Carp anglers often want bait and hook in places they cannot cast to: under far trees, over a bar, at night. They need a radio-controlled bait boat that carries loose bait and a baited rig out from the bank, drops each on its own command, turns within its own length and comes home.

The boat works on lakes and slow rivers, in rain, ripple and weed, and is set down on gravel. One person carries it laden in one hand. Batteries are changed on the bank with cold, wet fingers and no tools. The angler must see the boat after dark and read its charge. If the radio link is lost, the drive must stop.

We supply several tackle brands, and each reopens its contract every year. A brand may then change its source of motors, aerials or battery plugs, so these should follow common interfaces. Some brands will add an echo sounder, so its lead needs a way in. Returned boats are repaired, so the drive must be reachable.

The maker has moulding machines, a toolroom, a paint line and assembly benches. It uses the usual outside firms for castings, sheet metal, machining, extrusions, springs, rubber, textiles and electronics.

| Need | Target or limit |
|---|---|
| Bait carried | 3 kg |
| Rig carried and released | lead of up to 200 g |
| Radio reach | 500 m |
| Speed, laden | at least 60 m/min |
| Supply, to suit the brands' charger | 11.1 V nominal |
| Running time at 95 W | 2.3 h |
| Mass with batteries, no bait | at most 4 kg |
| Upward pull when carried | 70 N |
| Carton, inside, aerial removed | 550 x 380 x 250 mm |
| Volume | 10,000 a year |

The designer's answer:

Heights are measured from the ground the boat stands on.

**What the brief loads**

Laden, the boat may weigh 4 + 3 = 7 kg. It must therefore displace 7 litres, and the hand lifts 7 x 9.81 = 69 N. The bait presses 30 N on whatever closes the hopper. The carton caps the height at 250 mm.

**1. Dropping bait without striking the ground: two floats**

A single hull would float higher. But a bottom door about 100 mm wide would then hang below the keel and hit gravel, or need a wet shaft through the hull. Two floats with a tunnel between them let the door swing inside the boat. Its hinge is 126 mm up, and its lowest point when open is 1.5 mm above the ground.

The hopper narrows from a rim 150 to 170 mm wide to a throat of 96 x 219 mm. It holds about 2.5 litres. The price is draught: I estimate a laden waterline near 127 mm, just under the tunnel's roof at 131 mm.

**2. Holding 3 kg and letting go: a magnet**

A servo latch would need a moving shaft sealed at the waterline. Instead, a magnet in the door clings to a dead electromagnet, and a current pulse cancels it. The door falls, and a hand pushes it shut.

- The hinge is 114.5 mm from the magnet. With the bait central, the magnet holds 30 x 51 / 114.5 = 13 N.
- With all the bait at the throat's far edge, it holds 30 x 99 / 114.5 = 26 N. I estimate the magnet's hold at 44 N.
- The 12 x 1 mm disc is thin so that the coil can overcome it.
- The coil is mostly under water when the boat is laden, so it is a sealed unit in stainless steel.

**3. Steering: two propellers, no rudder**

One propeller and a rudder need a servo and another seal, and cannot turn the boat on the spot. Two shafts 232 mm apart, one ahead and one astern, give up to 6 x 0.232 = 1.4 N m at an estimated 6 N each.

- A hull half a metre long starts to climb its own wave at about 0.9 m/s. The target of 1 m/s therefore needs thrust in hand.
- The propeller is 42 mm across with 26 mm pitch. At 7,000 rpm it would advance 3.0 m/s without slip.
- 6 N of thrust asks 6 x 0.026 / 2π = 0.025 N m before losses. The 550-class motor gives 0.045 N m continuously and 0.125 N m at peak, so it drives directly; its heat in the closed hull is to be worked out.
- The coupling carries 0.5 N m and takes up 0.8 mm of offset. At its flat the shaft sees about 15 MPa at peak torque (16T/πd³, d = 3.48 mm).
- Each shaft runs in two sintered bronze bushes in a brass tube, with a lip seal at the wet end and nylon washers for thrust.
- Polypropylene guards keep clumps of weed and larger stones off the blades.

**4. Energy: one pack in each float**

Two motors at 4 A draw 2 x 4 x 11.1 = 89 W, which leaves 6 W for electronics and lamps. Two packs of 10 Ah hold 222 Wh. One large pack amidships would take the hopper's place, while one in each float balances the boat. Each has its own fuse and ideal diode, so neither charges the other.

Each pack stands in a blind well, so an open hatch never opens the hull. The plug stands in a shelf 121 mm above the well's floor. The room under the pack takes about 50 mL of stray water, which is tipped out by hand. A foam gasket seals each hatch, and a one-finger latch holds it.

**5. Carrying in one hand: a strap**

Over a full hopper, whose rim is at 200 mm, a rigid arch needs about 40 mm for fingers and 17 mm for a grip. That makes 257 mm, too tall for the carton. A webbing strap with a rubber grip sags into the hopper instead. It is in the way when bait is poured in; if trials show that bait catches on it, one end must unhook.

The strap has 282 mm of free length over a gap of 271 mm, so it leaves each foot at 16° when lifted. Each end then pulls 35 / sin 16° = 127 N. Two spigots in each foot take it through a doubled strap end, at about 5 MPa in shear.

**6. Releasing the rig: a sliding pin**

A 4 mm pin closes a 3 mm fork on the transom, and a solenoid draws it back 5 mm. On a flat pack the solenoid pulls 6.8 N, against 3.1 N of spring and 1.3 N of seal. That leaves 2.4 N. A 200 g lead rubbing on pin and guide, at a friction of 0.3, asks 2 x 0.3 x 2 = 1.2 N. A thumb tab works the pin by hand.

**7. Keeping the hull dry yet repairable**

Bonded shells would need no gasket, but a failed motor would scrap the boat. So hull and deck are screwed together, with the gasket at 136 mm, above the estimated waterline. It is 3 mm of EPDM, squeezed 0.7 mm. A second gasket surrounds the hopper's mouth. There are 38 screws in all, and four of them also hold the door.

**8. Electronics and leads**

The main board hangs face down under the foredeck, and the leads from batteries, drives, lamps and switch plug into it. Motor and battery leads are 1.5 mm², the others 0.25 mm², apart from the aerial's coaxial lead. Only the motors' and the electromagnet's leads cross the seam, with slack to lift the deck 140 mm. The controller's software is to stop the drive when the signal is lost. The foredeck button cuts every drive.

Two white headlamps, four green stern lamps and a battery gauge serve the night. A plugged hole in the foredeck takes an echo sounder's lead.

**Making it at 10,000 a year**

- Hull and deck: moulded ABS, 2.5 mm walls, 2 mm in the battery wells. The hull needs a slide for the stern tubes' sleeves. The deck needs slides for the latch pockets and transom holes, and its two slanting insert holes are drilled.
- Hatches, latches, door, reflectors, board tray and lid: moulded ABS.
- Handle feet, hinge blocks, motor brackets, propellers, hook housing and link: moulded PA6-GF30, for stiffness in small sections.
- Guards: moulded PP. Lenses: moulded PC. Door bearings and thumb tab: moulded acetal.
- Deck gasket, grip and plugs: moulded EPDM. Sponge gaskets and battery pads: die cut.
- Strap and doublers: webbing, cut hot so that the edges seal.
- Stern tubes (brass), shafts, hook pin and magnet cup (stainless): turned. Door rod: sawn.
- Solenoid bracket: stamped stainless. Spring: coiled stainless wire.
- Bought to common interfaces: 550-class motors, XT60 battery plugs, SMA aerial, ISO 2795 bushes.

**Assembly and service**

1. Bond the stern tubes into the hull; fit shafts, propellers, couplings and motors.
2. Fit the electromagnet, clamp the leads and lay both gaskets.
3. On the deck, fit inserts, lenses, lamps, battery plugs, packs, hatches, switch, aerial socket, handle and hook release.
4. With the deck on its back, fit the board, plug in its leads and screw on the lid.
5. Plug in the hull's leads, test the boat open, then screw the shells together.
6. Hang the door; fit guards and aerial.

For service, packs lift out by hand. Guards and door unscrew from below. Motors are reached by taking off the guards and the door, whose screws also hold the deck, undoing the other 34 deck screws and lifting the deck.

**Check against the brief**

- Bait, 3 kg: missed with loose boilies or pellets, of which 2.5 litres is only 1.5 to 2 kg. The door's catch would hold 3 kg at the worst place, 26 N against an estimated 44 N; that hold, and jolts in carrying, are to be tested. Before release the hopper needs 3 x 2.5 / 1.5 = 5 litres, for 3 kg of the lightest bait: a folding, lift-off collar 2,500,000 / (160 x 270) = 58 mm high, since a fixed rim at 258 mm would overtop the carton and block the hatches. It needs a 3 kg mark for each bait, as 5 litres of the heaviest would weigh 5 x 2 / 2.5 = 4 kg and bring the water up to the seam; its cost in strap length, stability and mass is to be worked out.
- Rig, 200 g: the lead's weight leaves about 1 N to spare by calculation; release with the line's drag under way is to be tested.
- Reach, 500 m: to be tested.
- Speed, 60 m/min laden: to be tested.
- Supply, 11.1 V: met, with three 3.7 V cells in series.
- Running time: 222 / 95 = 2.3 h by calculation, with new packs fully drained and no reserve for losses. That spares 222 - 2.3 x 95 = 3.5 Wh, so cells of the same size but higher capacity must be found before release. To be tested.
- Mass, 4 kg: missed, as my piece estimates add up to about 4.1 kg, just over the limit. At least 0.1 kg, plus whatever the hopper's collar adds, must come out before release, first from the walls of hull and deck; how thin these can be and still stay stiff is to be worked out. To be weighed. The model doesn't have these changes yet: it still lacks the collar and its marks, and its walls are still 2.5 mm thick.
- Pull, 70 N: the spigots are safe, at 5 MPa where moist PA6-GF30 bears about 60; stitching and inserts are to be tested.
- One hand, laden: missed. Lifted, the strap rises √(141² - 135.5²) = 39 mm, of which the grip takes 9 mm. That leaves fingers 30 of their 40 mm over a full hopper, so the strap must be longer.
- Carton: about 510 x 330 x 206 mm without the aerial, met; the folded collar must go into the 44 mm left above the boat.
- Turning within its length and stopping on signal loss: to be tested afloat; the second rests on software.
- Rain, ripple and weed: to be tested. Gravel: missed, as the open door clears flat ground by only 1.5 mm, so stones can strike it on landing; its reach must be shortened.
- Common interfaces: met, by 550-class motors, XT60 plugs and an SMA aerial. Access to the drive: met, by screws alone. Gauge: fitted, but its reading under load is to be tested.
- Battery change with cold, wet fingers, and lamps seen from the bank: no tools are needed and the lamps are there, but both are to be tested.
- Sounder's lead: the hole is there. For a brand that adds a sounder, a bought EPDM grommet, not in the model yet, takes the plug's place. It is bored 0.5 mm smaller than the lead. The lead is passed through grommet and hole before its connector is fitted, since that may be wider than the hole. In the 9 mm hole, a 6 mm lead leaves (9 - 6) / 2 = 1.5 mm of rubber all round, so 6 mm is the thickest lead allowed. The seal is to be tested in rain and spray.
- Volume, 10,000 a year: the repeated plastic parts are all moulded, but cycle and assembly times are still to be worked out.

The weakest point is freeboard. Laden, the water stands about 3 mm below the door's top face, so ripple will wet the bait, and the seam relies on its gasket in waves. Whether wet bait will do must be asked of the brands; if not, the floats need more volume.

design.py (build123d, millimetres) builds the pieces and their assembly, and ends with product, the parts list, where each made piece names the folder of its shop programs. Its other words: bodies: what moves as one, the first standing still; joins: how the copies of a body hold; joints: a tree, each at 0 in the pose drawn; after: joints that move first; holds_by: the pair that keeps a setting, or hand, or load; lifts_off: kept on by its weight, or free to be pulled out; stops: copies that meet at the end of a range; springs: their two ends; cables: drawn only; order: each copy with the way it comes from, and how far; show: about six seconds of the product at work; comes_out: pulls right out; bends: pressed aside as the other moves; carries: the load of its use; yearly: how many are made in a year; spec: the ratings, loads, sizes and flows of such a product; drives: what moves each axis; tools: tool points with their payload; balances: it walks, flies, swims or balances. Part 1 of 4:

FILE: design.py
"""Twin-hull radio-controlled bait boat. +x is port, +y is aft, the keels stand on z = 0."""

import functools
import itertools
from math import atan, atan2, cos, degrees, hypot, radians, sin, tan

from build123d import *


PORT, STARBOARD = 1, -1
SIDES = (PORT, STARBOARD)

# Mouldings and their screws
WALL = 2.5
DRAFT = 1
BOSS_D, PILOT_D, CLEAR_D = 6, 2.3, 3.4  # for ISO 7049 ST2.9 and M3
SMALL_BOSS_D, SMALL_PILOT_D, SMALL_CLEAR_D = 4.6, 1.7, 2.6  # for ISO 7049 ST2.2
INSERT_D, INSERT_L, INSERT_HOLE_L, INSERT_BOSS_D = 4, 5, 6.2, 8.2  # brass heat-set insert M3
BOARD_T, BOARD_R, BOARD_HOLE_D = 1.6, 2, 2.4

# Deck
PLAN = [(0, -255), (84, -221), (131, -191), (165, -99), (165, 245)]  # the skirt's foot, port half
SKIRT_Z, KNEE_Z, DECK_Z = 131, 142, 200
SKIRT_LEAN = 0.3
LEDGE, CREASE, SHOULDER = (156, 150), (151, 178), (121, DECK_Z)  # x, z up the side
TRANSOM_FOOT, TRANSOM_LEAN = (229, 152), 4  # y, z; degrees
BOW_TOP_Z, NOSE_TOP_Y = 205, -225  # where the bow's facets would end
LAMP_LEAN, CHEEK_LEAN = 31, 30
FORE_Y, FORE_FALL, FORE_TWIST = -117, 0.22, 0.0012  # the foredeck falls toward the bow, faster outboard
BROW = [(121, FORE_Y, DECK_Z), (151, -120, 178), (114, -172, 181)]  # the three-cornered facet

# Seam between hull and deck, measured inward from the skirt
LIP, LAND, SCREW_IN, HULL_IN = 1.8, 4.2, 7.5, 11
FLANGE_Z, GASKET_T, GASKET_W, SQUEEZE = 136, 3, 2.5, 0.7  # EPDM of 30 Shore A, squeezed 23%
LAND_Z, FLANGE_IN = FLANGE_Z + GASKET_T - SQUEEZE, LIP + 0.4
SEAM_NOSE_D, SEAM_BOSS_D, EYE_D = 5.2, 8, 7.8  # each boss lands on the hull with its nose, and its shoulder squeezes an eye of the gasket
SEAM_PILOT_L, BOW_PILOT_L = 8.6, 13  # the bow's taller bosses are cored deeper
COAMING_T, COAMING_Z = 1.2, 140.5  # the wall inside the gasket
COAMING_IN, EYE_POCKET_D = 6.4, 9.4  # it stands back from strip and eyes, so that the squeezed rubber fills under 85% of its room
SEAM_SCREWS = [(0.25, 0.82), (), (0.16, 0.5), (0.04, 0.22, 0.4, 0.58, 0.76, 0.95), (0.13, 0.38)]  # shares of each edge of the plan

# Hopper
HOPPER = [(85, -118), (75, 152)]  # its rim, port half
HOPPER_LEAN, HOPPER_KNEE_Z, HOPPER_R = 8, (168, 155), 4  # the knee at the bow and at the stern; below it the walls fall at 47 degrees or more
THROAT, THROAT_Z, ROOF_Z, MOUTH_GAP = [(48, -93), (48, 126)], 133, 131, 4.6

# Hull: rake in degrees and bilge radius of each face, from the lamp's face round to the transom
HULL_FACES = [(17, 118), (7, 50), (2.7, 24), (4, 12)]
TUNNEL_X, TUNNEL_LEAN, TUNNEL_FLARE, STEM_R = 72, 1.3, 5, 8  # the tunnel widens toward the stems
BRIDGE_Z, BRIDGE_RAKE, BRIDGE_R = 70, 30, 65
STERN_BRIDGE_Z = 110  # so that the boat floats level with its load
WELL_FRONT_Y, WELL_BACK_Y = -114.5, 148  # the door's well between the two bridges
STEP_Y, STEP_Z = 95, 56  # the propellers' recess
SPRUE_AT, SPRUE_D = (0, -105), 5  # the sprue's stub, on the tunnel's roof ahead of the hopper's mouth

# Hopper seal: a groove on top of the well's walls, and a tongue under the deck. Its screws stand on its wet side.
HOPPER_SEAL, HOPPER_SEAL_R = [(TUNNEL_X - 1.4, WELL_FRONT_Y + 1.4), (TUNNEL_X - 1.4, WELL_BACK_Y - 1.4)], 6
HOPPER_GASKET_W, HOPPER_GASKET_T, HOPPER_SQUEEZE = 5, 5, 1.4  # closed-cell EPDM sponge, squeezed 28%
HOPPER_SEAT_Z, HOPPER_LIP_T, HOPPER_TONGUE_T, HOPPER_PILOT_L = ROOF_Z + WALL, 1.2, 1.8, 8.9

# Shaft lines
SHAFT_X, SHAFT_Z = 116, 30
MOTOR_Y, MOTOR_D, MOTOR_L, MOTOR_SHAFT_D = 46, 36, 57, 3.175  # 550 class
MOTOR_PILOT_D, MOTOR_HOLES = 13, 25  # 550 motor face
BRACKET_Z, BRACKET_T = 13, 3
BRACKET_SCREWS = [(side * 17, y) for side in SIDES for y in (9, 22)]  # from the motor's face
TUBE_Y, TUBE_L, TUBE_D, TUBE_NECK_D, TUBE_NECK_L, TUBE_BORE_D = 77, 64, 12, 10, 33, 6
TUBE_GLUE = 0.1  # the epoxy's gap
BUSH_D, BUSH_L, SEAL_L, SEAL_SINK, BUSH_BORE_D = 8, 6, 3, 0.5, 4  # ISO 2795 bush 4 x 8 x 6, lip seal 4 x 8 x 3
THRUST_T, THRUST_PLAY, RELIEF_D, RELIEF_W = 1, 0.2, 2.3, 1.1
COUPLING_D, COUPLING_L, COUPLING_HUB_L, COUPLING_SCREWS, MOTOR_BORE_D = 12, 22, 9, (4.5, 17.5), 3.2  # Oldham coupling
COUPLING_Y, PROP_Y = TUBE_Y - THRUST_PLAY - THRUST_T - COUPLING_L, TUBE_Y + TUBE_L + THRUST_PLAY + THRUST_T
SHAFT_Y, SHAFT_D, SHAFT_FLAT, SHAFT_FLAT_L, SHAFT_THREAD_L = 67, 3.96, 1.5, 8, 7
PROP_D, PROP_PITCH, HUB_D, HUB_L, HUB_WEB = 42, 26, 9, 14, 2  # the nut clamps the web to the shaft's shoulder
BLADES, BLADE_T, BLADE_SPAN = 3, 1.5, 115
SHAFT_SEAT_L = PROP_Y - SHAFT_Y + HUB_L - HUB_WEB
PROP_FLAT_AT = PROP_Y - SHAFT_Y - 0.5

# Guards
GUARD_W, GUARD_L, GUARD_FLOOR_L, GUARD_FOOT, GUARD_WALL, GUARD_R = 69, 128, 112, 1, 2, 4
GUARD_Y, GUARD_RISE = STEP_Y + 0.5, [(40, GUARD_FOOT), (GUARD_FLOOR_L, 7)]
GUARD_SCREWS = [(side * 24, y) for side in SIDES for y in (8.5, GUARD_L - 7.5)]
GUARD_SLOT_W, GUARD_SLOT_PITCH, GUARD_SLOTS = 8, 12, [(3.4, 34), (38, 68), (72, GUARD_L + 2)]
GUARD_FRAME, GUARD_FRAME_X, GUARD_FRAME_T = [(7.6, 3), (88, 15), (88, STEP_Z), (7.6, STEP_Z)], 41, 2.6  # the raised rim on each side
GUARD_LOBES, LOBE_T = [(4, 31), (34, 53)], 4.2
GUARD_GILLS, GILL_H = [(y, y + 30, z) for y in (16, 50) for z in (24, 35, 46)], 5  # from y, to y, at z

# Door
DOOR_AXIS, DOOR_Y, DOOR_FREE_X, DOOR_GAP, DOOR_OPEN = (51, 126), (-101, 133), -50, 0.8, 90
ROD_D, ROD_HOLE_D, ROD_SEAT, KNUCKLE_R, KNUCKLE_L = 4, 4.3, 6, 4, 14
DOOR_RIB_T, DOOR_RIB_H, DOOR_ARMS = 1.5, 14, 12
DOOR_BEARING_L, DOOR_BEARING_SCREW, DOOR_PLAY = 9, 9, 0.7
DOOR_BEARING_Y = (DOOR_Y[0] - DOOR_PLAY - DOOR_BEARING_L / 2, DOOR_Y[1] + DOOR_PLAY + DOOR_BEARING_L / 2)
DOOR_SCREWS = [(DOOR_AXIS[0] + side * DOOR_BEARING_SCREW, y) for y in DOOR_BEARING_Y for side in SIDES]
HOPPER_SCREWS = [*((side * 62.5, y) for side in SIDES for y in (-80, -18, 52, 114)), *((-15, y) for y in DOOR_BEARING_Y)]  # the door's four screws also hold the deck
ROD_L = DOOR_Y[1] - DOOR_Y[0] + 2 * ROD_SEAT
COIL_D, COIL_H, COIL_LEAD_Z, COIL_SLEEVE = 20, 15, 8.5, (2.5, 4)  # P20/15 holding electromagnet, stainless and potted for use under water; its leads leave by a moulded sleeve
POLE_AT = (-63.5, 17, ROOF_Z - COIL_H)  # it hangs under the roof
NICHE_X, NICHE_R, SHROUD_T = -79, 10.2, 2.2  # a flute in the tunnel's wall, which leads its wires under the hopper's seal
GROMMET_AT, GROMMET_D, GROMMET_PITCH = (-82.5, POLE_AT[1]), 8, 2  # the hole passes the lead's plug
MAGNET_D, MAGNET_H, MAGNET_SINK = 12, 1, 0.1  # thin enough for the coil to cancel it; grade SH bears that field
CUP_H, CUP_BORE_D, CUP_BORE_H, CUP_STEM_D, CUP_STEM_L, CUP_THREAD_L, CUP_DRILL_L = 3.6, 17.5, 0.8, 8, 5, 4.5, 5.5

# Hatches and battery wells
HATCH_Y, HATCH_OUT_X, HATCH_R, HATCH_SINK, HATCH_GAP = (-114, -8), 149, 8, 5.7, 0.5
HATCH_SWING = 0.5  # more gap along its outer edge, which swings outward as it opens
NOTCH_X, NOTCH_R, NOTCH_OUT = 104, 13, 8  # finger notches
HINGE, HINGE_Y, HINGE_L, HINGE_R, HINGE_END = (84.5, 197), -68, 70, 3, 6
HINGE_FLOOR_Z, HINGE_BACK_X, HINGE_SCREW_X, END_PLAY = 188.5, 90.7, 88, 0.4
TONGUE_L, HINGE_STOP = 5, 2  # from the hinge's axis: the tongue's nose, and the face that it stops on
HATCH_PRESS, HATCH_OPEN = -0.55, 110  # the hatch sinks into its gasket while the latch's beads pass
HINGE_SCREW_Y = [HINGE_Y + side * (HINGE_L - HINGE_END) / 2 for side in SIDES]
LATCH, LATCH_Y, LATCH_L, LATCH_R, LATCH_SPAN, LATCH_EAR = (148.3, 176.7), -70, 68, 2.7, 41, 4
LATCH_T, LATCH_TOP, LATCH_DROP, LATCH_BACK_X, LATCH_BITE, LATCH_RAMP = 2.2, 1.5, 12.7, 144.5, 2, 1.3
BEAD_H, BEAD_X, BEAD_Y, LATCH_OPEN = 0.55, (-0.4, -1.6, -1.8, -3.3), (23, 32), 122  # x of the bead's foot, crest and nose
POCKET_Z, SCOOP_W, SCOOP_FOOT = LATCH[1] - LATCH_DROP - 4.5, 25, (149, 151)  # a fingertip goes up the scoop and behind the latch
RAMP_Y, RAMP_T, RAMP_ANGLE, RAMP_H, LUG_Y = 18.5, 2, 60, 6.6, 10  # as the hatch falls, lugs keep the latch from swinging in and ramps lead it over the rib
PIN_D, PIN_L, PIN_TIGHT_D, PIN_FREE_D = 2, 12, 1.985, 2.3
BAY_AT, BAY_W, BAY_L, BAY_R, BAY_Z, BAY_WALL, BAY_DRAFT = (117, -61), 42, 94, 4, 56, 2, 0.6
SUMP_L, SUMP_Z = 50, 38  # the pack bridges a sump of 50 mL, which is seen and tipped out whenever the pack is lifted for charging
SHELF_L, SHELF_Z = 18, 159  # the plug stands high at the well's front end, where water runs off it
PACK_W, PACK_L, PACK_H, PACK_PLAY = 38, 71, 114, 0.5  # nine 18650 cells and their protection board
PAD, PAD_T, PAD_R = (PACK_W, 10), 6, 3
PACK_AT, PACK_Z = (BAY_AT[0], BAY_AT[1] + SHELF_L / 2), BAY_Z + PAD_T
PACK_LEAD_X, PACK_RIDGE, PACK_LOOP = 14, (9, 3), (21, 40)  # the leads leave a ridge at the pack's aft end, and lie beside its pull loop
XT60_AT = (BAY_AT[0], BAY_AT[1] - (BAY_L - SHELF_L) / 2 + 0.1)  # it stands fore and aft, which leaves 16 on each side for finger and thumb
XT60_W, XT60_L, XT60_H, XT60_SHELL, XT60_PITCH, XT60_DEPTH, XT60_CUP_L, XT60_GRIP_L = 8.2, 15.6, 16, 1.1, 7.2, 7.5, 4.5, 16  # XT60
SLEEVE_H, SLEEVE_WALL, SLEEVE_MOUTH = 12, 1.6, (5.6, 12.4)  # the plug is potted in a keyed sleeve of the shelf
HATCH_GASKET_T, HATCH_GASKET_W, HATCH_GASKET_R = 5, 5, 5  # soft EPDM sponge, squeezed 36% by 25 kPa
FRAME_X, FRAME_Y, FRAME_Z, FRAME_T, KEEPER_W = (98.4, 134.7), (-105.8, -16.2), 182, 1.2, 13  # ribs under the hatch, just inside its gasket

# Handle
FOOT_W, FOOT_L, FOOT_H, FOOT_R, FOOT_SCREWS, FOOT_SEAT_Z = 36, 28, 3.8, 7.5, 13, 3.1
FOOT_SLOT, FOOT_SLOT_PITCH, FOOT_SLOTS, FOOT_BAND_W = (6.5, 1.6, 0.6), (20.5, 3.4), 6, 9
FOOT_FRONT_Y, FOOT_BACK_Y, SEAT_RISE = -132.5, 166.5, 0.2
SPIGOT_D, SPIGOT_HOLE_D, TOOTH_H, TOOTH_Y = 5.2, 5.4, 0.4, (-2.4, 0, 2.4, 11)  # two spigots pass through the strap and land on the inserts; four teeth bite across it
STRAP_T, STRAP_SQUEEZE, STRAP_W = 1.5, 0.3, 25  # polyester webbing
STRAP_TAIL = 12.5  # from a foot's middle to the strap's end; a doubler is box-stitched under each end
CHANNEL_W, CHANNEL_H, CHANNEL_END = STRAP_W + 0.6, STRAP_T, STRAP_TAIL + 0.2  # the doubler lies in the deck
HANDLE_BOSS_L = (11, 9.5)  # blind, so that no screw opens into the hull; the front pair is drilled, and has room for the drill's point
STRAP_KNEE_Y, STRAP_SAG, STRAP_HUMP_Y, STRAP_RADII = 150, (86, 164), -82, (4, 95, 130)
GRIP_W, GRIP_H, GRIP_TOP, GRIP_STRAIGHT, GRIP_GROOVES, GROOVE_PITCH, GROOVE_W, GROOVE_H = 31, 19, 8, 66, 7, 9.4, 3, 1.4

# Foredeck fittings
BUTTON_AT, BUTTON_Z, BUTTON_D, BUTTON_PAD = (-35, -136), 194.5, 16, 6  # on a level seat, square to its hole
SONAR_AT, SONAR_D, SONAR_HOLE_D, SONAR_Z = (-64, -138), 17, 9, 189
ANTENNA_AT, ANTENNA_Z, SMA_D, SMA_PAD = (68, -141), 193.5, 6.35, 4.4  # SMA, 1/4-36
SMA_HOLE_D, SMA_HOLE_FLAT, SMA_HEX, SMA_POCKET_H = 6.5, 6, 8, 2  # SMA D-hole; the socket's hexagon lies in a pocket under it

# Afterdeck
DIMPLE_AT, DIMPLE_D, DIMPLE_H = (99, 178), 9, 0.7
DRAIN_AT, DRAIN_D = (55, 187), 10  # x, z in the transom: the boat is stood on its stern to pour it out

# Lamps
LAMP_U, LAMP_V = -24, 14  # the headlamp's middle, along the facet from its outer corner and up from the knee
LAMP = [(-23.2, -9.8), (18.3, -9.8), (18.3, -4.4), (15.5, 17.5), (-16, 6.5), (-23.2, -4.4)]  # square at its foot
LAMP_R, LENS_GAP, LENS_T, LENS_FLANGE_T = 1.2, 0.15, 2, 1.5
LAMP_SCREWS, REFLECTOR_D, REFLECTOR_H, REFLECTOR_T, LAMP_BOARD = 24, 15, 10, 1.2, (32, 16)
TAIL_X, TAIL_Z, TAIL_D, TAIL_STEM_L = (88, 108), 176, 8.4, 5
GAUGE_AT, GAUGE_W, GAUGE_L, GAUGE_R = (-102, 163), 15, 36, 3
GAUGE_SCREWS, GAUGE_DROP, GAUGE_BOARD = 48, 7, (20, 56)
LAMP_PADS, GAUGE_PADS = [(7.5, 5.6), (-7.5, 5.6)], [(6.5, -15.5), (-6.5, -15.5)]  # where their leads are soldered

# Hook release, measured aft from the transom
HOOK_Z, HOOK_W, HOOK_TOP, HOOK_BOTTOM, HOOK_L, HOOK_WALL = 178, 22, 13, -9, 27.5, 2.2
HOOK_FORK, HOOK_SCREWS, HOOK_EAR_T = (22, 25), 34, 3
HOOK_PIN_D, HOOK_PIN_TIP, HOOK_THREAD_L, HOOK_STROKE, HOOK_FLATS, HOOK_FLAT_L = 4, 26.6, 6.5, 5, 2.5, 4.2
TAB_Y, TAB_T, TAB_W, TAB_DROP, TAB_BARB = 13, 4, 15, 21, 0.4  # the thumb tab on the pin's flats
PIN_SEAL_CORD, PIN_SEAL_BORE_D, SCREW_SEAL_SEAT = 2, 7.5, 0.8  # a greased O-ring 4 x 2 of 50 Shore A lies in the transom itself; 4 x 1 round each screw
PEG_AT, PEG_D, PEG_L = (6.5, 8), 3, 1  # two pegs in blind holes of the transom centre the hood on the pin's seal
SOLENOID, SOLENOID_Y, SOLENOID_SCREWS, SOLENOID_HOLE_D = (26, 40, 24), -26, 15, 3.2  # frame size 1040
PLUNGER_D, PLUNGER_L, PLUNGER_Y, CLEVIS_W, CLEVIS_L = 10, 35, -14, 4, 8.5
SHEET_T, SHEET_R, SHEET_W, SHEET_EAR, SHEET_ARM_W, SADDLE_Y = 1.5, 1.5, 44, 5, 20, (208, 214)
SHOULDER_Y, CLINCH_HOLE_D, CLINCH_SHANK_L, CLINCH_H = -WALL - SHEET_T, 4.2, 0.9, 1.5
# The pin runs in the hood alone. Its link floats 1.2 each way in the plunger's clevis, so the solenoid needs no lining up
LINK_FLATS, LINK_L, LINK_FLANGE_D, LINK_FLANGE_T, LINK_TONGUE, LINK_SLOT = 8, 9, 14, 1.5, (7.5, 1.5, 8), (4.4, 2.2)
LINK_PIN_D, LINK_PIN_Y = 2, PLUNGER_Y - 3.5
SPRING_D, SPRING_WIRE, SPRING_COILS, SPRING_FREE = 11.8, 0.7, 6, 25  # 3.1 N with the pin out, 4.4 N with it in
SPRING_L = SHOULDER_Y - LINK_L - SOLENOID_Y

# Main board and its housing, which hang face down under the foredeck; on the board, +y is forward
BOX_Y, BOX_Z, BOX_WALL, TRAY_H, LID_H, LID_W = -170, 155, 2, 11, 11, 74  # the lid leaves both rows of sockets free
MAIN_BOARD, MAIN_BOARD_Z = (120, 70), -2
BOX_W, BOX_L, BOX_EAR_R = MAIN_BOARD[0] + 7, MAIN_BOARD[1] + 7, 4.5
BOX_SCREWS = [(side * 54, end * (BOX_L / 2 + 6)) for side in SIDES for end in SIDES]
BOARD_SCREWS = [(side * 46.5, end * 31) for side in SIDES for end in SIDES]
POWER_X, SIGNAL_X = 41, 55
POWER_PLUGS = {"battery": 21, "motor": -7}  # y on the board, one on each side
SIGNAL_PLUGS = {"head port": (PORT, 26), "solenoid": (PORT, -13), "tail port": (PORT, -26), "head starboard": (STARBOARD, 26),
                "magnet": (STARBOARD, 13), "button": (STARBOARD, 0), "gauge": (STARBOARD, -13), "tail starboard": (STARBOARD, -26)}
PLUG_PIECES = {"head": "Signal plug", "tail": "Signal plug green", "solenoid": "Signal plug red", "magnet": "Signal plug blue",
               "button": "Signal plug black", "gauge": "Signal plug yellow"}  # each lead's plug and socket have its own colour
XT30_PITCH, XT30_HOLE_D, XH_PITCH, XT30_H, XH_H = 5, 1.8, 2.5, 17, 10
RADIO_AT = (0, -21)

# Wire holders
LANE_X, LANE_Z, TRAP_Y = 88.5, (177.2, 174.4), (-68, 20, 100)  # the leads from the stern lie one above the other in slotted ribs beside the hopper
TRAP_W, TRAP_THROAT = 1.4, 1  # each 1.3 wire is pressed past two barbs
CLAMPS = [((97, -62, 13), 0), ((60, -145, 83), -60)]  # seat and heading of the port clamps, on the float's floor and on the bow bridge's
CLAMP_BORE_D, CLAMP_T, CLAMP_W, CLAMP_REACH = 5.3, 1.2, 9.5, 9  # R-type cable clamp


def both_sides(half):
    """A port half's points, and their starboard twins in reverse."""
    return [*half, *((-x, y) for x, y in reversed(half) if abs(x) > 1e-6)]


def inset(points, by):
    """An anticlockwise polygon with each edge moved inward, by one distance or one for each edge."""
    lines = []
    for k, (a, b) in enumerate(zip(points, [*points[1:], points[0]])):
        length = hypot(b[0] - a[0], b[1] - a[1])
        nx, ny = (a[1] - b[1]) / length, (b[0] - a[0]) / length
        lines.append((nx, ny, nx * a[0] + ny * a[1] + (by[k] if isinstance(by, list) else by)))
    return [((c * e - b * f) / (a * e - b * d), (a * f - c * d) / (a * e - b * d)) for (a, b, c), (d, e, f) in zip([lines[-1], *lines], lines)]


def polygon(points, radius=0):
    with BuildSketch() as sketch:
        Polygon(*points, align=None)
        if radius:
            fillet(sketch.vertices(), radius)
    return sketch.face()


def panel(x0, x1, y0, y1, radius=0):
    (x0, x1), (y0, y1) = sorted((x0, x1)), sorted((y0, y1))
    return polygon([(x0, y0), (x1, y0), (x1, y1), (x0, y1)], radius)


def centred(width, length, radius=0, at=(0, 0)):
    return panel(at[0] - width / 2, at[0] + width / 2, at[1] - length / 2, at[1] + length / 2, radius)


def drafted(face, start, end, draft=DRAFT, plane=Plane.XY):
    """A sketch extruded from start to end along the plane's normal; it narrows toward the end."""
    way = (0, 0, abs(end - start))
    solid = Solid.extrude_taper(face, way, draft) if draft else Solid.extrude(face, way)
    return plane.location * Pos(0, 0, start) * (solid if end > start else solid.mirror(Plane.XY))


def along_y(face, y0, y1, draft=0):
    """An x, z sketch extruded from y0 to y1."""
    return drafted(face, -y0, -y1, draft, Plane.XZ)


def along_x(face, x0, x1, draft=0):
    """A y, z sketch extruded from x0 to x1."""
    return drafted(face, x0, x1, draft, Plane.YZ)


def block(x0, x1, y0, y1, z0, z1):
    return drafted(panel(x0, x1, y0, y1), z0, z1, 0)


def rod(at, d, start, end, draft=0, plane=Plane.XY):
    """A round of diameter d at start, which narrows toward its end by the draft (or widens, if negative)."""
    base = Plane((*at[:2], start), z_dir=(0, 0, end - start))
    length = abs(end - start)
    solid = Solid.make_cone(d / 2, d / 2 - length * tan(radians(draft)), length, base) if draft else Solid.make_cylinder(d / 2, length, base)
    return plane.location * solid


def rod_y(at, d, y0, y1, draft=0):
    return rod(at, d, -y0, -y1, draft, Plane.XZ)


def boss(at, tip, root, d=BOSS_D):
    return rod(at, d, tip, root, -0.6)


def pilot(at, mouth, floor, d=PILOT_D):
    """A blind hole for a tapping screw, with a lead-in."""
    way = 1 if floor > mouth else -1
    return rod(at, d, mouth - way * 0.1, floor, 0.55).fuse(rod(at, d + 0.8, mouth - way * 0.1, mouth + way * 0.4, 45))


def rib(a, b, tip, root, thick=1.4):
    """A drafted rib from a to b in plan, of that thickness at its tip."""
    wide = thick + 2 * abs(tip - root) * tan(radians(0.6))
    plane = Plane((*a, 0), x_dir=(b[0] - a[0], b[1] - a[1], 0), z_dir=(0, 0, 1))
    return drafted(panel(0, hypot(b[0] - a[0], b[1] - a[1]), -wide / 2, wide / 2), root, tip, 0.6, plane)


def hexagon(flats, z0, z1, draft=0, plane=Plane.XY):
    with BuildSketch() as sketch:
        RegularPolygon(flats / 2, 6, major_radius=False)
    return drafted(sketch.face(), z0, z1, draft, plane)


def turned(profile):
    """A radius, z profile revolved about z."""
    with BuildPart() as part:
        with BuildSketch(Plane.XZ):
            Polygon(*profile, align=None)
        revolve(axis=Axis.Z)
    return part.part


def paired(*solids):
    """Port features together with their starboard twins."""
    return [*solids, *(s.mirror(Plane.YZ) for s in solids)]


def ruled(*levels):
    """A ruled loft through (face, z) pairs."""
    return Solid.make_loft([Pos(0, 0, z) * face.outer_wire() for face, z in levels], ruled=True)


OUTLINE = both_sides(PLAN)


def edge_plane(k, by=0):
    """An upright plane square to edge k of the plan, through its middle; its x points outward."""
    (x0, y0), (x1, y1) = OUTLINE[k], OUTLINE[k + 1]
    out = Vector(y1 - y0, x0 - x1, 0).normalized()
    return Plane(Vector((x0 + x1) / 2, (y0 + y1) / 2, 0) - out * by, x_dir=out, z_dir=out.cross(Vector(0, 0, 1)))


def seam_screws():
    """Each seam screw's place, and the way from it to the skirt."""
    line = inset(OUTLINE, SCREW_IN)
    port = [(Vector(line[k]) + (Vector(line[k + 1]) - Vector(line[k])) * share, edge_plane(k).x_dir) for k, shares in enumerate(SEAM_SCREWS) for share in shares]
    return [((side * p.X, p.Y), (side * out.X, out.Y)) for side in SIDES for p, out in port]


def foredeck_z(x, y):
    return DECK_Z + (FORE_FALL + FORE_TWIST * abs(x)) * (y - FORE_Y)


def foredeck_seat(x, y):
    """A flat seat that stands just proud of the foredeck."""
    across = FORE_TWIST * (y - FORE_Y) * (x > 0) - FORE_TWIST * (y - FORE_Y) * (x < 0)
    return Plane((x, y, foredeck_z(x, y)), x_dir=(1, 0, across), z_dir=(-across, -FORE_FALL - FORE_TWIST * abs(x), 1)).offset(SEAT_RISE)


def lamp_plane(side):
    """On the outside of the headlamp's facet; x runs along it toward port."""
    facet = edge_plane(1)
    along, lean = -facet.z_dir, radians(LAMP_LEAN)
    up = Vector(0, 0, cos(lean)) - facet.x_dir * sin(lean)
    middle = Vector(*PLAN[2], KNEE_Z) - facet.x_dir * SKIRT_LEAN + along * LAMP_U + up * LAMP_V
    out = along.cross(up)
    return Plane((side * middle.X, middle.Y, middle.Z), x_dir=(along.X, side * along.Y, 0), z_dir=(side * out.X, out.Y, out.Z))


def transom_place(x, z):
    """On the outside of the deck's transom; y points out of it."""
    return Location((x, TRANSOM_FOOT[0] - (z - TRANSOM_FOOT[1]) * tan(radians(TRANSOM_LEAN)), z), (TRANSOM_LEAN, 0, 0))


FRONT_SEAT = foredeck_seat(0, FOOT_FRONT_Y)
BACK_SEAT = Plane((0, FOOT_BACK_Y, DECK_Z), x_dir=(-1, 0, 0), z_dir=(0, 0, 1))
SEATS, FOOT_HOLES = (FRONT_SEAT, BACK_SEAT), [(0, end * FOOT_SCREWS / 2) for end in SIDES]
BUTTON_SEAT = Pos(*BUTTON_AT, BUTTON_Z)
HOOK = transom_place(0, HOOK_Z)
TAILS = [transom_place(side * x, TAIL_Z) for side in SIDES for x in TAIL_X]


def hull_face(k, rake, radius, floor, t):
    """All that lies inside one raked face of the hull and its bilge, t below the skin."""
    slope, top, low = tan(radians(rake)), FLANGE_Z + 20, floor - 0.5 + t
    edge = lambda z: (z - FLANGE_Z) * slope - t / cos(radians(rake))
    with BuildSketch() as section:
        Polygon((-600, low), (edge(low), low), (edge(top), top), (-600, top), align=None)
        fillet(section.vertices().group_by(Axis.Y)[0].sort_by(Axis.X)[-1], radius - t)
    return drafted(section.face(), -600, 600, 0, edge_plane(k, HULL_IN))


def niche_plan(by):
    with BuildSketch() as plan:
        SlotCenterPoint(((POLE_AT[0] + NICHE_X) / 2, POLE_AT[1]), POLE_AT[:2], 2 * (NICHE_R + by))
    return plan.face()


def niche(t=0):
    """The room for the electromagnet and its leads, open to the keel, grown by t."""
    return drafted(niche_plan(t + (ROOF_Z + 5) * tan(radians(DRAFT))), -5, ROOF_Z + t)


@functools.cache
def hull_body(t=0):
    """The floats and the bridges between them, t below the skin."""
    top = FLANGE_Z + (10 if t else -0.5)
    tunnel_x = lambda z: TUNNEL_X + t + (ROOF_Z - z) * tan(radians(TUNNEL_LEAN))
    flare_y, flare = WELL_FRONT_Y - 6, 160 * tan(radians(TUNNEL_FLARE))
    beside_tunnel = lambda z: polygon([(tunnel_x(z), 280), (tunnel_x(z), flare_y), (tunnel_x(z) + flare, flare_y - 160), (200, flare_y - 160), (200, 280)])
    lean = lambda z: (ROOF_Z - z) * tan(radians(2))
    with BuildPart() as bow_bridge:
        add(along_x(polygon([(-300, BRIDGE_Z + t), (WELL_FRONT_Y - t - lean(BRIDGE_Z + t), BRIDGE_Z + t), (WELL_FRONT_Y - t - lean(150), 150), (-300, 150)]), -100, 100))
        fillet(bow_bridge.edges().filter_by(Axis.X).group_by(Axis.Z)[0].sort_by(Axis.Y)[-1], 8 - t)
        for face in paired(hull_face(0, BRIDGE_RAKE, BRIDGE_R, BRIDGE_Z, t)):
            add(face, mode=Mode.INTERSECT)
    with BuildPart() as stern_bridge:
        add(along_x(polygon([(WELL_BACK_Y + t + lean(STERN_BRIDGE_Z + t), STERN_BRIDGE_Z + t), (300, STERN_BRIDGE_Z + t), (300, 150), (WELL_BACK_Y + t + lean(150), 150)]), -100, 100))
        fillet(stern_bridge.edges().filter_by(Axis.X).group_by(Axis.Z)[0].sort_by(Axis.Y)[0], 20 - t)
    with BuildPart() as whole:
        add(block(-170, 170, -260, 260, t, top))
        for k, (rake, radius) in enumerate(HULL_FACES, 1):
            face = hull_face(k, rake, radius, 0, t)
            for half in paired(face) if k < 4 else [face]:
                add(half, mode=Mode.INTERSECT)
    with BuildPart() as port_float:
        add(whole.part)
        add(ruled((beside_tunnel(-5), -5), (beside_tunnel(160), 160)), mode=Mode.INTERSECT)
        add(along_x(polygon([(STEP_Y - t - 2, -5), (300, -5), (300, STEP_Z + t), (STEP_Y - t, STEP_Z + t)]), 0, 200), mode=Mode.SUBTRACT)
        tunnel_walls = port_float.faces().filter_by(lambda f: f.normal_at().X < -0.99)
        rim = [e for wall in tunnel_walls for e in wall.edges() if e.center().Y < 50 and e.center().Z < top - 1]
        fillet([e for e in rim if sum(e.is_same(other) for other in rim) == 1], STEM_R - t)
    with BuildPart() as body:
        add([bow_bridge.part, stern_bridge.part, block(-100, 100, WELL_FRONT_Y - 20, WELL_BACK_Y + 20, ROOF_Z + t, 150)])
        add(whole.part, mode=Mode.INTERSECT)
        add(paired(port_float.part))
        add(niche(t), mode=Mode.SUBTRACT)
    return body.part


def throat(by):
    return polygon(inset(both_sides(THROAT), -by), HOPPER_R + by)


def hopper_seal(by):
    return polygon(inset(both_sides(HOPPER_SEAL), -by), HOPPER_SEAL_R + by)


def seal_wall(inner, outer, root, tip):
    """A drafted wall along the hopper's seal, between two distances from its middle line at the root."""
    lean = abs(tip - root) * tan(radians(0.6))
    return drafted(hopper_seal(outer), root, tip, 0.6).cut(drafted(hopper_seal(inner + lean), tip, root, 0.6))


def roof_holes():
    """The hopper's mouth, and the holes for the screws round it, the electromagnet's screw and the grommet."""
    rounds = [*((at, CLEAR_D) for at in (*HOPPER_SCREWS, *DOOR_SCREWS, POLE_AT)), (GROMMET_AT, GROMMET_D)]
    return [drafted(throat(MOUTH_GAP), ROOF_Z, HOPPER_SEAT_Z, 0), *(rod(at, d, ROOF_Z, HOPPER_SEAT_Z) for at, d in rounds)]


@functools.cache
def make_hull():
    brackets = [(side * SHAFT_X + x, MOTOR_Y + y) for side in SIDES for x, y in BRACKET_SCREWS]
    guards = [(side * SHAFT_X + x, GUARD_Y + y) for side in SIDES for x, y in GUARD_SCREWS]
    clamps = [((side * x, y), z) for side in SIDES for (x, y, z), _ in CLAMPS]
    neck_end, groove = TUBE_Y + TUBE_NECK_L, HOPPER_GASKET_W / 2 + 0.05
    with BuildPart() as inside:  # bosses and ribs
        add([boss(at, BRACKET_Z, 0, 6.4) for at in brackets])
        add([boss(at, STEP_Z + 10.5, STEP_Z + 1) for at in guards])
        add([boss(at, z, z - 13) for at, z in clamps])
        add(paired(rib((SHAFT_X, TUBE_Y + 3), (SHAFT_X, STEP_Y), SHAFT_Z - TUBE_NECK_D / 2 - 0.5, 0)))
        add(paired(*(rib((70, y), (160, y), 9, 0) for y in (-46, -6))))
        add(hull_body(WALL / 2), mode=Mode.INTERSECT)
    with BuildPart() as dry_side:
        add(drafted(polygon(inset(OUTLINE, COAMING_IN + COAMING_T - 0.1)), COAMING_Z, FLANGE_Z))
        add([rod(at, EYE_POCKET_D + 2 * COAMING_T, FLANGE_Z, COAMING_Z, DRAFT) for at, _ in seam_screws()], mode=Mode.SUBTRACT)
    with BuildPart() as coaming:  # it runs round the inside of the gasket and of its eyes
        add(drafted(polygon(inset(OUTLINE, COAMING_IN)), FLANGE_Z, COAMING_Z))
        add([rod(at, EYE_POCKET_D, FLANGE_Z, COAMING_Z, -DRAFT) for at, _ in seam_screws()], mode=Mode.SUBTRACT)
        add(dry_side.part, mode=Mode.SUBTRACT)
    with BuildPart() as hull:
        add(hull_body())
        add(drafted(polygon(inset(OUTLINE, FLANGE_IN)), FLANGE_Z, FLANGE_Z - WALL))
        add(hull_body(WALL), mode=Mode.SUBTRACT)
        add([inside.part, coaming.part])
        # Sleeves for the stern tubes, which are bonded in
        add(paired(rod_y((SHAFT_X, SHAFT_Z), TUBE_D + 3.6, STEP_Y - 2, neck_end, DRAFT)))
        add(paired(rod_y((SHAFT_X, SHAFT_Z), TUBE_NECK_D + 2 * TUBE_GLUE, STEP_Y - 4, neck_end + 1, -0.55)), mode=Mode.SUBTRACT)
        # The groove of the hopper's seal, and the sprue's stub
        add([seal_wall(*sorted((side * groove, side * (groove + HOPPER_LIP_T))), HOPPER_SEAT_Z, HOPPER_SEAT_Z + HOPPER_GASKET_T) for side in SIDES])
        add(boss(SPRUE_AT, COAMING_Z, ROOF_Z + 1, SPRUE_D))
        # A shroud round the electromagnet, and a fork that takes its leads' sleeve and keeps it from turning
        add(drafted(niche_plan(SHROUD_T), ROOF_Z, POLE_AT[2] + 1.5).cut(niche()))
        sleeve_x, fork = POLE_AT[0] - COIL_D / 2 - 0.2, COIL_SLEEVE[1] / 2 + 0.95
        add([rib((sleeve_x, POLE_AT[1] + side * fork), (sleeve_x - COIL_SLEEVE[0], POLE_AT[1] + side * fork), POLE_AT[2] + COIL_LEAD_Z - 1, ROOF_Z + 1) for side in SIDES])
        # Holes
        add(roof_holes(), mode=Mode.SUBTRACT)
        add([rod(at, CLEAR_D, FLANGE_Z - WALL - 0.1, FLANGE_Z + 1) for at, _ in seam_screws()], mode=Mode.SUBTRACT)
        add([pilot(at, BRACKET_Z, BRACKET_Z - 7.3) for at in brackets] + [pilot(at, STEP_Z, STEP_Z + 8.5) for at in guards], mode=Mode.SUBTRACT)
        add([pilot(at, z, z - 10) for at, z in clamps], mode=Mode.SUBTRACT)
    return hull.part


def roofline(t):
    """All that lies above the deck's top and port chamfer, lowered by t."""
    fall = (SHOULDER[1] - CREASE[1]) / (CREASE[0] - SHOULDER[0])
    points = [(40, DECK_Z), SHOULDER, (170, DECK_Z - fall * (170 - SHOULDER[0])), (170, 230), (40, 230)]
    return along_y(polygon(inset(points, [-t, -t, 0, 0, 0])), -150, 30)


@functools.cache
def deck_body(t=0):
    """The deck's faceted outside, t below the skin."""
    foot = SKIRT_Z - (5 if t else 0)
    beam, stern = PLAN[-1]
    side = both_sides([(beam, SKIRT_Z), (beam - SKIRT_LEAN, KNEE_Z), LEDGE, CREASE, SHOULDER])
    transom = [(-300, SKIRT_Z - 20), (stern + 0.5, SKIRT_Z - 20), (stern - SKIRT_LEAN, KNEE_Z), TRANSOM_FOOT,
               (TRANSOM_FOOT[0] - 60 * tan(radians(TRANSOM_LEAN)), TRANSOM_FOOT[1] + 60), (-300, TRANSOM_FOOT[1] + 60)]

    def bow(points, by):
        """The bow's facets in plan, run on past the sides."""
        (x0, y0), (x1, y1) = points[2:4]
        ring = both_sides([*points[:3], (180, y0 + (y1 - y0) * (180 - x0) / (x1 - x0)), (180, 280)])
        return polygon(inset(ring, [*by, 0, 0, 0, *reversed(by)]))

    leans = [LAMP_LEAN, LAMP_LEAN, CHEEK_LEAN]
    runs = [SKIRT_LEAN + (BOW_TOP_Z - KNEE_Z) * tan(radians(a)) for a in leans]
    knee = inset(OUTLINE, SKIRT_LEAN)
    top = [(0, NOSE_TOP_Y), *inset(OUTLINE, [*runs, 0, 0, 0, *reversed(runs)])[1:3], knee[3]]
    walls = [t / cos(radians(a)) for a in (27, LAMP_LEAN, 20)]
    crown = lambda y: Pos(0, y, 0) * (Plane.XZ * Wire.make_polygon([(x, foredeck_z(x, y) - t * 1.05) for x in (-180, 0, 180)] + [(180, 240), (-180, 240)]))
    a, b, c = map(Vector, BROW)
    brow = Plane(a, z_dir=(c - a).cross(b - a))
    with BuildPart() as body:
        add(along_y(polygon(inset(side, [t] * 9 + [foot - SKIRT_Z])), -280, 280))
        add(along_x(polygon(inset(transom, t)), -180, 180), mode=Mode.INTERSECT)
        add(ruled((bow(inset(OUTLINE, -SKIRT_LEAN), walls), 2 * SKIRT_Z - KNEE_Z), (bow(knee, walls), KNEE_Z), (bow(top, walls), BOW_TOP_Z)), mode=Mode.INTERSECT)
        add(Solid.make_loft([crown(FORE_Y + 20), crown(-270)], ruled=True), mode=Mode.SUBTRACT)
        add(paired(drafted(centred(200, 200), -t, 60, 0, brow)), mode=Mode.SUBTRACT)
    return body.part


@functools.cache
def hopper_body(t=0):
    """The room for the bait, grown by t."""
    slope, drop = tan(radians(HOPPER_LEAN)), 0.4 * t
    wall = lambda z: inset(both_sides(HOPPER), (DECK_Z - z) * slope - t)
    bow, stern = (Vector(*wall(z - drop)[k], z - drop) for k, z in enumerate(HOPPER_KNEE_Z))
    knee_plane = Plane((0, bow.Y, bow.Z), x_dir=(1, 0, 0), z_dir=Vector(1, 0, 0).cross(stern - bow))
    knee = knee_plane * polygon(both_sides([tuple(knee_plane.to_local_coords(p))[:2] for p in (bow, stern)]), HOPPER_R + t)
    return ruled((throat(t - 0.2), THROAT_Z - 11), (throat(t), THROAT_Z - drop), (knee, 0), (polygon(wall(DECK_Z + 2), HOPPER_R + t), DECK_Z + 2))


def hatch_plan(t, inner_x, outer_x=HATCH_OUT_X):
    """The port hatch's outline, grown by t."""
    with BuildSketch() as plan:
        add(panel(inner_x, outer_x + t, HATCH_Y[0] - t, HATCH_Y[1] + t))
        fillet(plan.vertices().group_by(Axis.X)[-1], HATCH_R + t)
    return plan.face()


def battery_well(t):
    """The port well, with the plug's shelf at its front end and a ledge for the pack at each end of its sump, grown by t."""
    front, foot, x0, x1 = BAY_AT[1] - BAY_L / 2, SUMP_Z - 5, BAY_AT[0] - BAY_W, BAY_AT[0] + BAY_W
    shelf = drafted(panel(x0, x1, front - 10, front + SHELF_L + (DECK_Z - foot) * tan(radians(BAY_DRAFT)) - t), foot, SHELF_Z - t, BAY_DRAFT)
    ledges = [drafted(panel(x0, x1, PACK_AT[1] + end * (SUMP_L / 2 + t), PACK_AT[1] + end * BAY_L), foot, BAY_Z - t, BAY_DRAFT) for end in SIDES]
    return drafted(centred(BAY_W + 2 * t, BAY_L + 2 * t, BAY_R + t, BAY_AT), DECK_Z, SUMP_Z - t, BAY_DRAFT).cut(shelf, *ledges)


def xt60_key(by=0):
    """The XT60's section, grown by that much; the corners of its minus end, toward -y, are cut off, so that it fits one way only."""
    w, l = XT60_W / 2, XT60_L / 2
    return polygon(inset(both_sides([(w - 2.3, -l), (w, 2.8 - l), (w, l)]), -by), 0.5)


def finger_scoop(t=0):
    """The hollow under and behind the middle of the port latch, grown by t."""
    (x, z), half, top = SCOOP_FOOT, SCOOP_W / 2 + t, LATCH[1] - LATCH_R
    side = inset([(LATCH_BACK_X, top), (LATCH_BACK_X, POCKET_Z), (x, z), (162, z - 0.3), (162, top)], [-t, -t, -t, 0, 0])
    return along_y(polygon(side), LATCH_Y - half, LATCH_Y + half).intersect(along_x(panel(LATCH_Y - half, LATCH_Y + half, z - 10, top + 10), 163, 140, DRAFT)).solid()


def latch_pocket(t=0):
    """Where the port latch lies in the deck's side, grown by t."""
    half = LATCH_L / 2 + HATCH_GAP + 0.3 + t
    return along_x(panel(LATCH_Y - half, LATCH_Y + half, POCKET_Z - t, LATCH[1] + 6), 160, LATCH_BACK_X - t, DRAFT)


@functools.cache
def hatch_recess(t=0):
    """The port hatch's seat with its finger notches, hinge notch and battery well, grown by t."""
    notches = [(NOTCH_X, y + way * (NOTCH_OUT - NOTCH_R)) for y, way in zip(HATCH_Y, (-1, 1))]
    hinge, latch = HINGE_L / 2 + 0.5 + t, LATCH_L / 2 + HATCH_GAP + 0.3 + t
    with BuildPart() as recess:
        add(drafted(hatch_plan(t + 0.2, 70), DECK_Z + 1, 165))
        add([rod(at, 2 * (NOTCH_R + t), DECK_Z + 1, 185, 3) for at in notches])
        add(roofline(HATCH_SINK + t), mode=Mode.INTERSECT)
        add(drafted(panel(70, HINGE_BACK_X + 0.4 + t, HINGE_Y - hinge, HINGE_Y + hinge), DECK_Z + 0.5, HINGE_FLOOR_Z - t))
        add(drafted(panel(LATCH_BACK_X - 0.5 - t, 162, LATCH_Y - latch, LATCH_Y + latch), 186, LATCH[1] - LATCH_R - 0.5 - t))
        add(battery_well(BAY_WALL * t / WALL))
    return recess.part


def catch_windows():
    """Openings behind the port catch rib, into which the latch's beads rise."""
    return [drafted(panel(LATCH_BACK_X - 0.35, LATCH[0] - 0.1, LATCH_Y + end * (BEAD_Y[0] - 1), LATCH_Y + end * (BEAD_Y[1] + 1)), LATCH[1] - LATCH_R - 0.5, LATCH[1] - LATCH_DROP)
            for end in SIDES]


def lamp_outline(by, bottom=None):
    """The port headlamp's window, grown by that much."""
    return polygon(inset(LAMP, [-(by if bottom is None else bottom)] + [-by] * (len(LAMP) - 1)), LAMP_R + by)


def lamp_window(start=-WALL - 1, end=3):
    return drafted(lamp_outline(0), start, end, 0, lamp_plane(PORT))


def sma_section(d, across_flat):
    with BuildSketch() as section:
        Circle(d / 2)
        add(panel(across_flat - d / 2, d, -d, d), mode=Mode.SUBTRACT)
    return section.face()


def upright_holes():
    """The deck's openings for the switch, the sonar's lead, the hinges' screws, the antenna, the gauge and the battery plugs."""
    rounds = [(BUTTON_AT, BUTTON_D + 0.2), (SONAR_AT, SONAR_HOLE_D), *(((side * HINGE_SCREW_X, y), SMALL_CLEAR_D) for side in SIDES for y in HINGE_SCREW_Y)]
    ledge = SHELF_Z - SLEEVE_H
    return [*(rod(at, d, 185, DECK_Z + 1) for at, d in rounds), drafted(Pos(*ANTENNA_AT) * sma_section(SMA_HOLE_D, SMA_HOLE_FLAT), ANTENNA_Z - SMA_PAD, DECK_Z + 1, 0),
            drafted(centred(GAUGE_W, GAUGE_L, GAUGE_R, GAUGE_AT), DECK_Z - WALL, DECK_Z + 1, 0),
            *paired(drafted(Pos(*XT60_AT) * xt60_key(0.1), ledge, SHELF_Z + 1, -BAY_DRAFT), drafted(centred(*SLEEVE_MOUTH, 2, XT60_AT), ledge, ledge - SLEEVE_WALL, 0))]


def transom_holes(end=TRANSOM_FOOT[0] + 2):
    """For the tail lamps, the drain, the seal of the hook's pin, and the hood's two screws and two pegs."""
    rounds = [*((side * x, TAIL_Z, TAIL_D + 0.4) for side in SIDES for x in TAIL_X), (*DRAIN_AT, DRAIN_D), (0, HOOK_Z, PIN_SEAL_BORE_D),
              *((side * HOOK_SCREWS / 2, HOOK_Z, CLEAR_D + 0.2) for side in SIDES)]
    peg = (HOOK * Pos(PEG_AT[0], -PEG_L / 2, PEG_AT[1])).position
    return [*(rod_y((x, z - 0.1), d, TRANSOM_FOOT[0] - 6, end) for x, z, d in rounds), *paired(rod_y((peg.X, peg.Z), PEG_D + 0.1, peg.Y - PEG_L / 2 - 0.2, end))]


def strap_channel(seat, t=0):
    """The bed of a doubler, open toward the hopper, grown by t. Its sides stand along the mould's pull."""
    end, reach = (seat.from_local_coords((0, y, 0)).Y for y in (-CHANNEL_END - t, FOOT_L / 2 + 2 - t))
    sides = drafted(panel(-CHANNEL_W / 2 - t, CHANNEL_W / 2 + t, end, reach), 185, DECK_Z + 3, 0)
    return sides.intersect(drafted(centred(80, 80), -CHANNEL_H - t, 2, 0, seat)).solid()


def insert_holes(seat):
    return [rod(at, INSERT_D, 0, -CHANNEL_H - INSERT_HOLE_L, 0, seat) for at in FOOT_HOLES]


def under_foot(seat, depth):
    """Where the axes of a foot's two screws lie at that depth."""
    return [seat.from_local_coords((*at, -depth)) for at in FOOT_HOLES]


def saddle(y):
    """A notched rib in which the solenoid's bracket lies while it is screwed on."""
    half, seat = SHEET_ARM_W / 2 + 0.2, (HOOK * Pos(0, y - HOOK.position.Y, SOLENOID[2] / 2 + SHEET_T)).position.Z + 0.2
    return rib((-half - 3, y), (half + 3, y), seat - 2.5, DECK_Z).cut(block(-half, half, y - 2, y + 2, seat - 5, seat))

def wire_trap(y):
    top, barb, slot, throat_x = max(LANE_Z) + TRAP_W + 0.1, min(LANE_Z) - TRAP_W, TRAP_W / 2, TRAP_THROAT / 2
    way_in = both_sides([(slot + 0.5, barb - 2.1), (throat_x, barb - 0.6), (throat_x, barb - 0.2), (slot, barb + 0.3), (slot, top)])
    return rib((HOPPER[1][0] - 3, y), (LANE_X + 7, y), barb - 2, DECK_Z).cut(along_y(Pos(LANE_X, 0) * polygon(way_in), y - 3, y + 3))


@functools.cache
def deck_moulding():
    """The deck as it leaves the mould: the two slanting holes for the front foot's inserts are only cored upright."""
    gauge_posts = [(GAUGE_AT[0], GAUGE_AT[1] + end * GAUGE_SCREWS / 2) for end in SIDES]
    box_posts, hopper_posts = [(x, BOX_Y + y) for x, y in BOX_SCREWS], HOPPER_SCREWS + DOOR_SCREWS
    under, catch_x, catch_z = DECK_Z - WALL, LATCH[0] + LATCH_BITE / 2, LATCH[1] - LATCH_DROP
    ramp_x, ramp_z, tongue = catch_x + LATCH_RAMP - 0.1, catch_z + 2.1, HOPPER_TONGUE_T / 2 + 0.37
    ramp = polygon([(LATCH_BACK_X - 1, ramp_z), (ramp_x, ramp_z), (ramp_x - RAMP_H / tan(radians(RAMP_ANGLE)), ramp_z + RAMP_H), (LATCH_BACK_X - 1, ramp_z + RAMP_H + 0.1)])
    with BuildPart() as room:
        add(deck_body(WALL))
        add(drafted(polygon(inset(OUTLINE, LAND - 0.2)), SKIRT_Z - 6, DECK_Z), mode=Mode.INTERSECT)
        add(drafted(polygon(inset(OUTLINE, LIP - 0.1)), SKIRT_Z - 1, LAND_Z))
    with BuildPart() as inside:  # walls of the hopper and the wells, and bosses
        add(hopper_body(WALL).cut(block(-100, 100, -150, 200, 100, ROOF_Z)))
        add(seal_wall(-tongue, tongue, max(HOPPER_KNEE_Z) + 4, HOPPER_SEAT_Z + HOPPER_GASKET_T - HOPPER_SQUEEZE))
        add(paired(hatch_recess(WALL)))
        add(paired(drafted(panel(LATCH_BACK_X - WALL - 0.3, 162, LATCH_Y - LATCH_L / 2 - 3.6, LATCH_Y + LATCH_L / 2 + 3.6), 176, POCKET_Z - WALL)))
        add(paired(finger_scoop(WALL)))
        add([boss(at, HOPPER_SEAT_Z, max(HOPPER_KNEE_Z)) for at in hopper_posts])
        add([boss(at, FLANGE_Z, LAND_Z + 0.5, SEAM_NOSE_D) for at, _ in seam_screws()])
        add([boss(at, LAND_Z, 175, SEAM_BOSS_D) for at, _ in seam_screws()])
        add([boss(at, BOX_Z, DECK_Z, BOSS_D - 0.6) for at in box_posts])
        add([*(saddle(y) for y in SADDLE_Y), *paired(*(wire_trap(y) for y in TRAP_Y))])
        add([boss(at, under - GAUGE_DROP, DECK_Z, SMALL_BOSS_D) for at in gauge_posts])
        add([rod(SONAR_AT, SONAR_D + 5, DECK_Z, SONAR_Z - WALL, 2), rod(BUTTON_AT, BUTTON_D + 9, DECK_Z, BUTTON_Z - BUTTON_PAD, 2)])
        add([strap_channel(seat, WALL) for seat in SEATS])
        add([boss(tuple(axis)[:2], tip.Z, DECK_Z, INSERT_BOSS_D) for seat, length in zip(SEATS, HANDLE_BOSS_L) for axis, tip in zip(under_foot(seat, length / 2), under_foot(seat, length))])
        add(deck_body(WALL / 2).fuse(block(-145, 145, -110, 150, SUMP_Z - 10, SKIRT_Z)), mode=Mode.INTERSECT)
    with BuildPart() as deck:
        add(deck_body())
        add(room.part, mode=Mode.SUBTRACT)
        add(inside.part)
        # Flat seats on the foredeck
        add(drafted(centred(FOOT_W, FOOT_L - 1, FOOT_R, (0, FOOT_FRONT_Y)), 180, 205, 0).intersect(drafted(centred(80, 80), 0, -WALL + 0.5, 0, FRONT_SEAT)))
        add(rod(BUTTON_AT, BUTTON_D + 3.6, BUTTON_Z, BUTTON_Z - BUTTON_PAD + 1, -2))
        add([rod(BUTTON_AT, BUTTON_D + 4.2, BUTTON_Z, DECK_Z, -2), rod(DIMPLE_AT, DIMPLE_D, DECK_Z, DECK_Z - DIMPLE_H, 30)], mode=Mode.SUBTRACT)
        add(rod(ANTENNA_AT, 13, ANTENNA_Z, ANTENNA_Z - SMA_PAD - SMA_POCKET_H, 2))
        add([rod(ANTENNA_AT, 13.2, ANTENNA_Z, ANTENNA_Z + 5, -2), rod(SONAR_AT, SONAR_D, SONAR_Z, DECK_Z, -2)], mode=Mode.SUBTRACT)
        add(Pos(*ANTENNA_AT) * hexagon(SMA_HEX + 0.15, ANTENNA_Z - SMA_PAD, ANTENNA_Z - 8, -DRAFT), mode=Mode.SUBTRACT)
        # The strap's beds, and blind holes for the handle's inserts
        add([*(strap_channel(seat) for seat in SEATS), *insert_holes(BACK_SEAT)], mode=Mode.SUBTRACT)
        add([rod(tuple(at)[:2], PILOT_D, at.Z - INSERT_HOLE_L / 2 + 0.4, DECK_Z) for at in under_foot(FRONT_SEAT, CHANNEL_H + INSERT_HOLE_L / 2)], mode=Mode.SUBTRACT)
        # Hopper, hatch seats and latch pockets with their catch ribs
        add(hopper_body(), mode=Mode.SUBTRACT)
        add(paired(hatch_recess()), mode=Mode.SUBTRACT)
        add(paired(latch_pocket()), mode=Mode.SUBTRACT)
        add(paired(along_y(polygon([(LATCH_BACK_X - 1, catch_z), (catch_x, catch_z), (catch_x + LATCH_RAMP, catch_z + LATCH_RAMP), (catch_x + LATCH_RAMP, catch_z + 2.2),
                                    (LATCH_BACK_X - 1, catch_z + 2.4)]), LATCH_Y - LATCH_L / 2 - 1.5, LATCH_Y + LATCH_L / 2 + 1.5)))
        add(paired(*(along_y(ramp, LATCH_Y + end * RAMP_Y - RAMP_T / 2, LATCH_Y + end * RAMP_Y + RAMP_T / 2) for end in SIDES)))
        add(paired(*catch_windows(), finger_scoop()), mode=Mode.SUBTRACT)
        # Sleeves for the battery plugs, under the wells' shelves
        add(paired(drafted(centred(XT60_W + 2 * SLEEVE_WALL + 0.5, XT60_L + 2 * SLEEVE_WALL - 0.6, 1, XT60_AT), SHELF_Z - 1, SHELF_Z - SLEEVE_H - SLEEVE_WALL, BAY_DRAFT)))
        # Windows and holes
        add(paired(lamp_window()), mode=Mode.SUBTRACT)
        add(upright_holes(), mode=Mode.SUBTRACT)
        add(transom_holes(), mode=Mode.SUBTRACT)
        add([pilot(at, FLANGE_Z, FLANGE_Z + (BOW_PILOT_L if at[1] < PLAN[3][1] else SEAM_PILOT_L)) for at, _ in seam_screws()], mode=Mode.SUBTRACT)
        add([pilot(at, HOPPER_SEAT_Z, HOPPER_SEAT_Z + HOPPER_PILOT_L) for at in hopper_posts], mode=Mode.SUBTRACT)
        add([pilot(at, BOX_Z, BOX_Z + 12) for at in box_posts], mode=Mode.SUBTRACT)
        add([pilot(at, under - GAUGE_DROP, under, SMALL_PILOT_D) for at in gauge_posts], mode=Mode.SUBTRACT)
    return deck.part


@functools.cache
def make_deck():
    with BuildPart() as deck:
        add(deck_moulding())
        add(insert_holes(FRONT_SEAT), mode=Mode.SUBTRACT)
    return deck.part


def make_deck_gasket():
    with BuildPart() as gasket:
        with BuildSketch():
            add(polygon(inset(OUTLINE, FLANGE_IN)))
            add(polygon(inset(OUTLINE, FLANGE_IN + GASKET_W)), mode=Mode.SUBTRACT)
            with Locations(*(at for at, _ in seam_screws())):
                Circle(EYE_D / 2)
                Circle(SEAM_NOSE_D / 2 + 0.15, mode=Mode.SUBTRACT)
        extrude(amount=GASKET_T)
    return gasket.part


def make_hopper_gasket():
    with BuildPart() as gasket:
        with BuildSketch():
            add(hopper_seal(HOPPER_GASKET_W / 2))
            add(hopper_seal(-HOPPER_GASKET_W / 2), mode=Mode.SUBTRACT)
        extrude(amount=HOPPER_GASKET_T)
    return gasket.part


# Hatches

CHAMFER_FALL = degrees(atan((SHOULDER[1] - CREASE[1]) / (CREASE[0] - SHOULDER[0])))
HINGE_KNUCKLE = HINGE_L / 2 - HINGE_END - END_PLAY
LATCH_KNUCKLE = LATCH_SPAN / 2 - LATCH_EAR - END_PLAY


def hatch_pin_holes():
    """The port hatch's four pin holes: axis, diameter, mouth and floor."""
    holes = [(HINGE, PIN_FREE_D, HINGE_Y + end * HINGE_KNUCKLE, HINGE_Y + end * (HINGE_L / 2 - PIN_L - 0.5)) for end in SIDES]
    return holes + [(LATCH, PIN_TIGHT_D, LATCH_Y + end * LATCH_KNUCKLE, LATCH_Y + end * (LATCH_SPAN / 2 - PIN_L)) for end in SIDES]


def hatch_frame():
    """Ribs that carry the gasket's push to the pins: a ring, deepest along the latch, a cross rib whose keeper holds the pack down, and a cross over the overhanging aft end."""
    (inner, outer), (front, aft), middle, low = FRAME_X, FRAME_Y, PACK_AT[1], PACK_Z + PACK_H + PACK_PLAY
    across = [((inner - 0.5, y), (outer + 0.5, y)) for y in (front, middle, aft)] + [((inner, middle), (outer, aft)), ((inner, aft), (outer, middle))]
    along = [((x, front - 0.5), (x, aft + 0.5)) for x in FRAME_X]
    with BuildPart() as frame:
        add([rib(a, b, low, DECK_Z - WALL + 1, FRAME_T) for a, b in across + along])
        add(along_y(polygon([(inner - 3, low - 1), (outer - 1.2, low - 1), (outer - 1.2, low + 3), (outer - 4, FRAME_Z), (inner - 3, FRAME_Z)]), front - 3, aft + 3), mode=Mode.SUBTRACT)
        add(rib((PACK_AT[0] - KEEPER_W / 2, middle), (PACK_AT[0] + KEEPER_W / 2, middle), low, DECK_Z - WALL + 1, FRAME_T))
        add(roofline(WALL / 2), mode=Mode.SUBTRACT)
    return frame.part
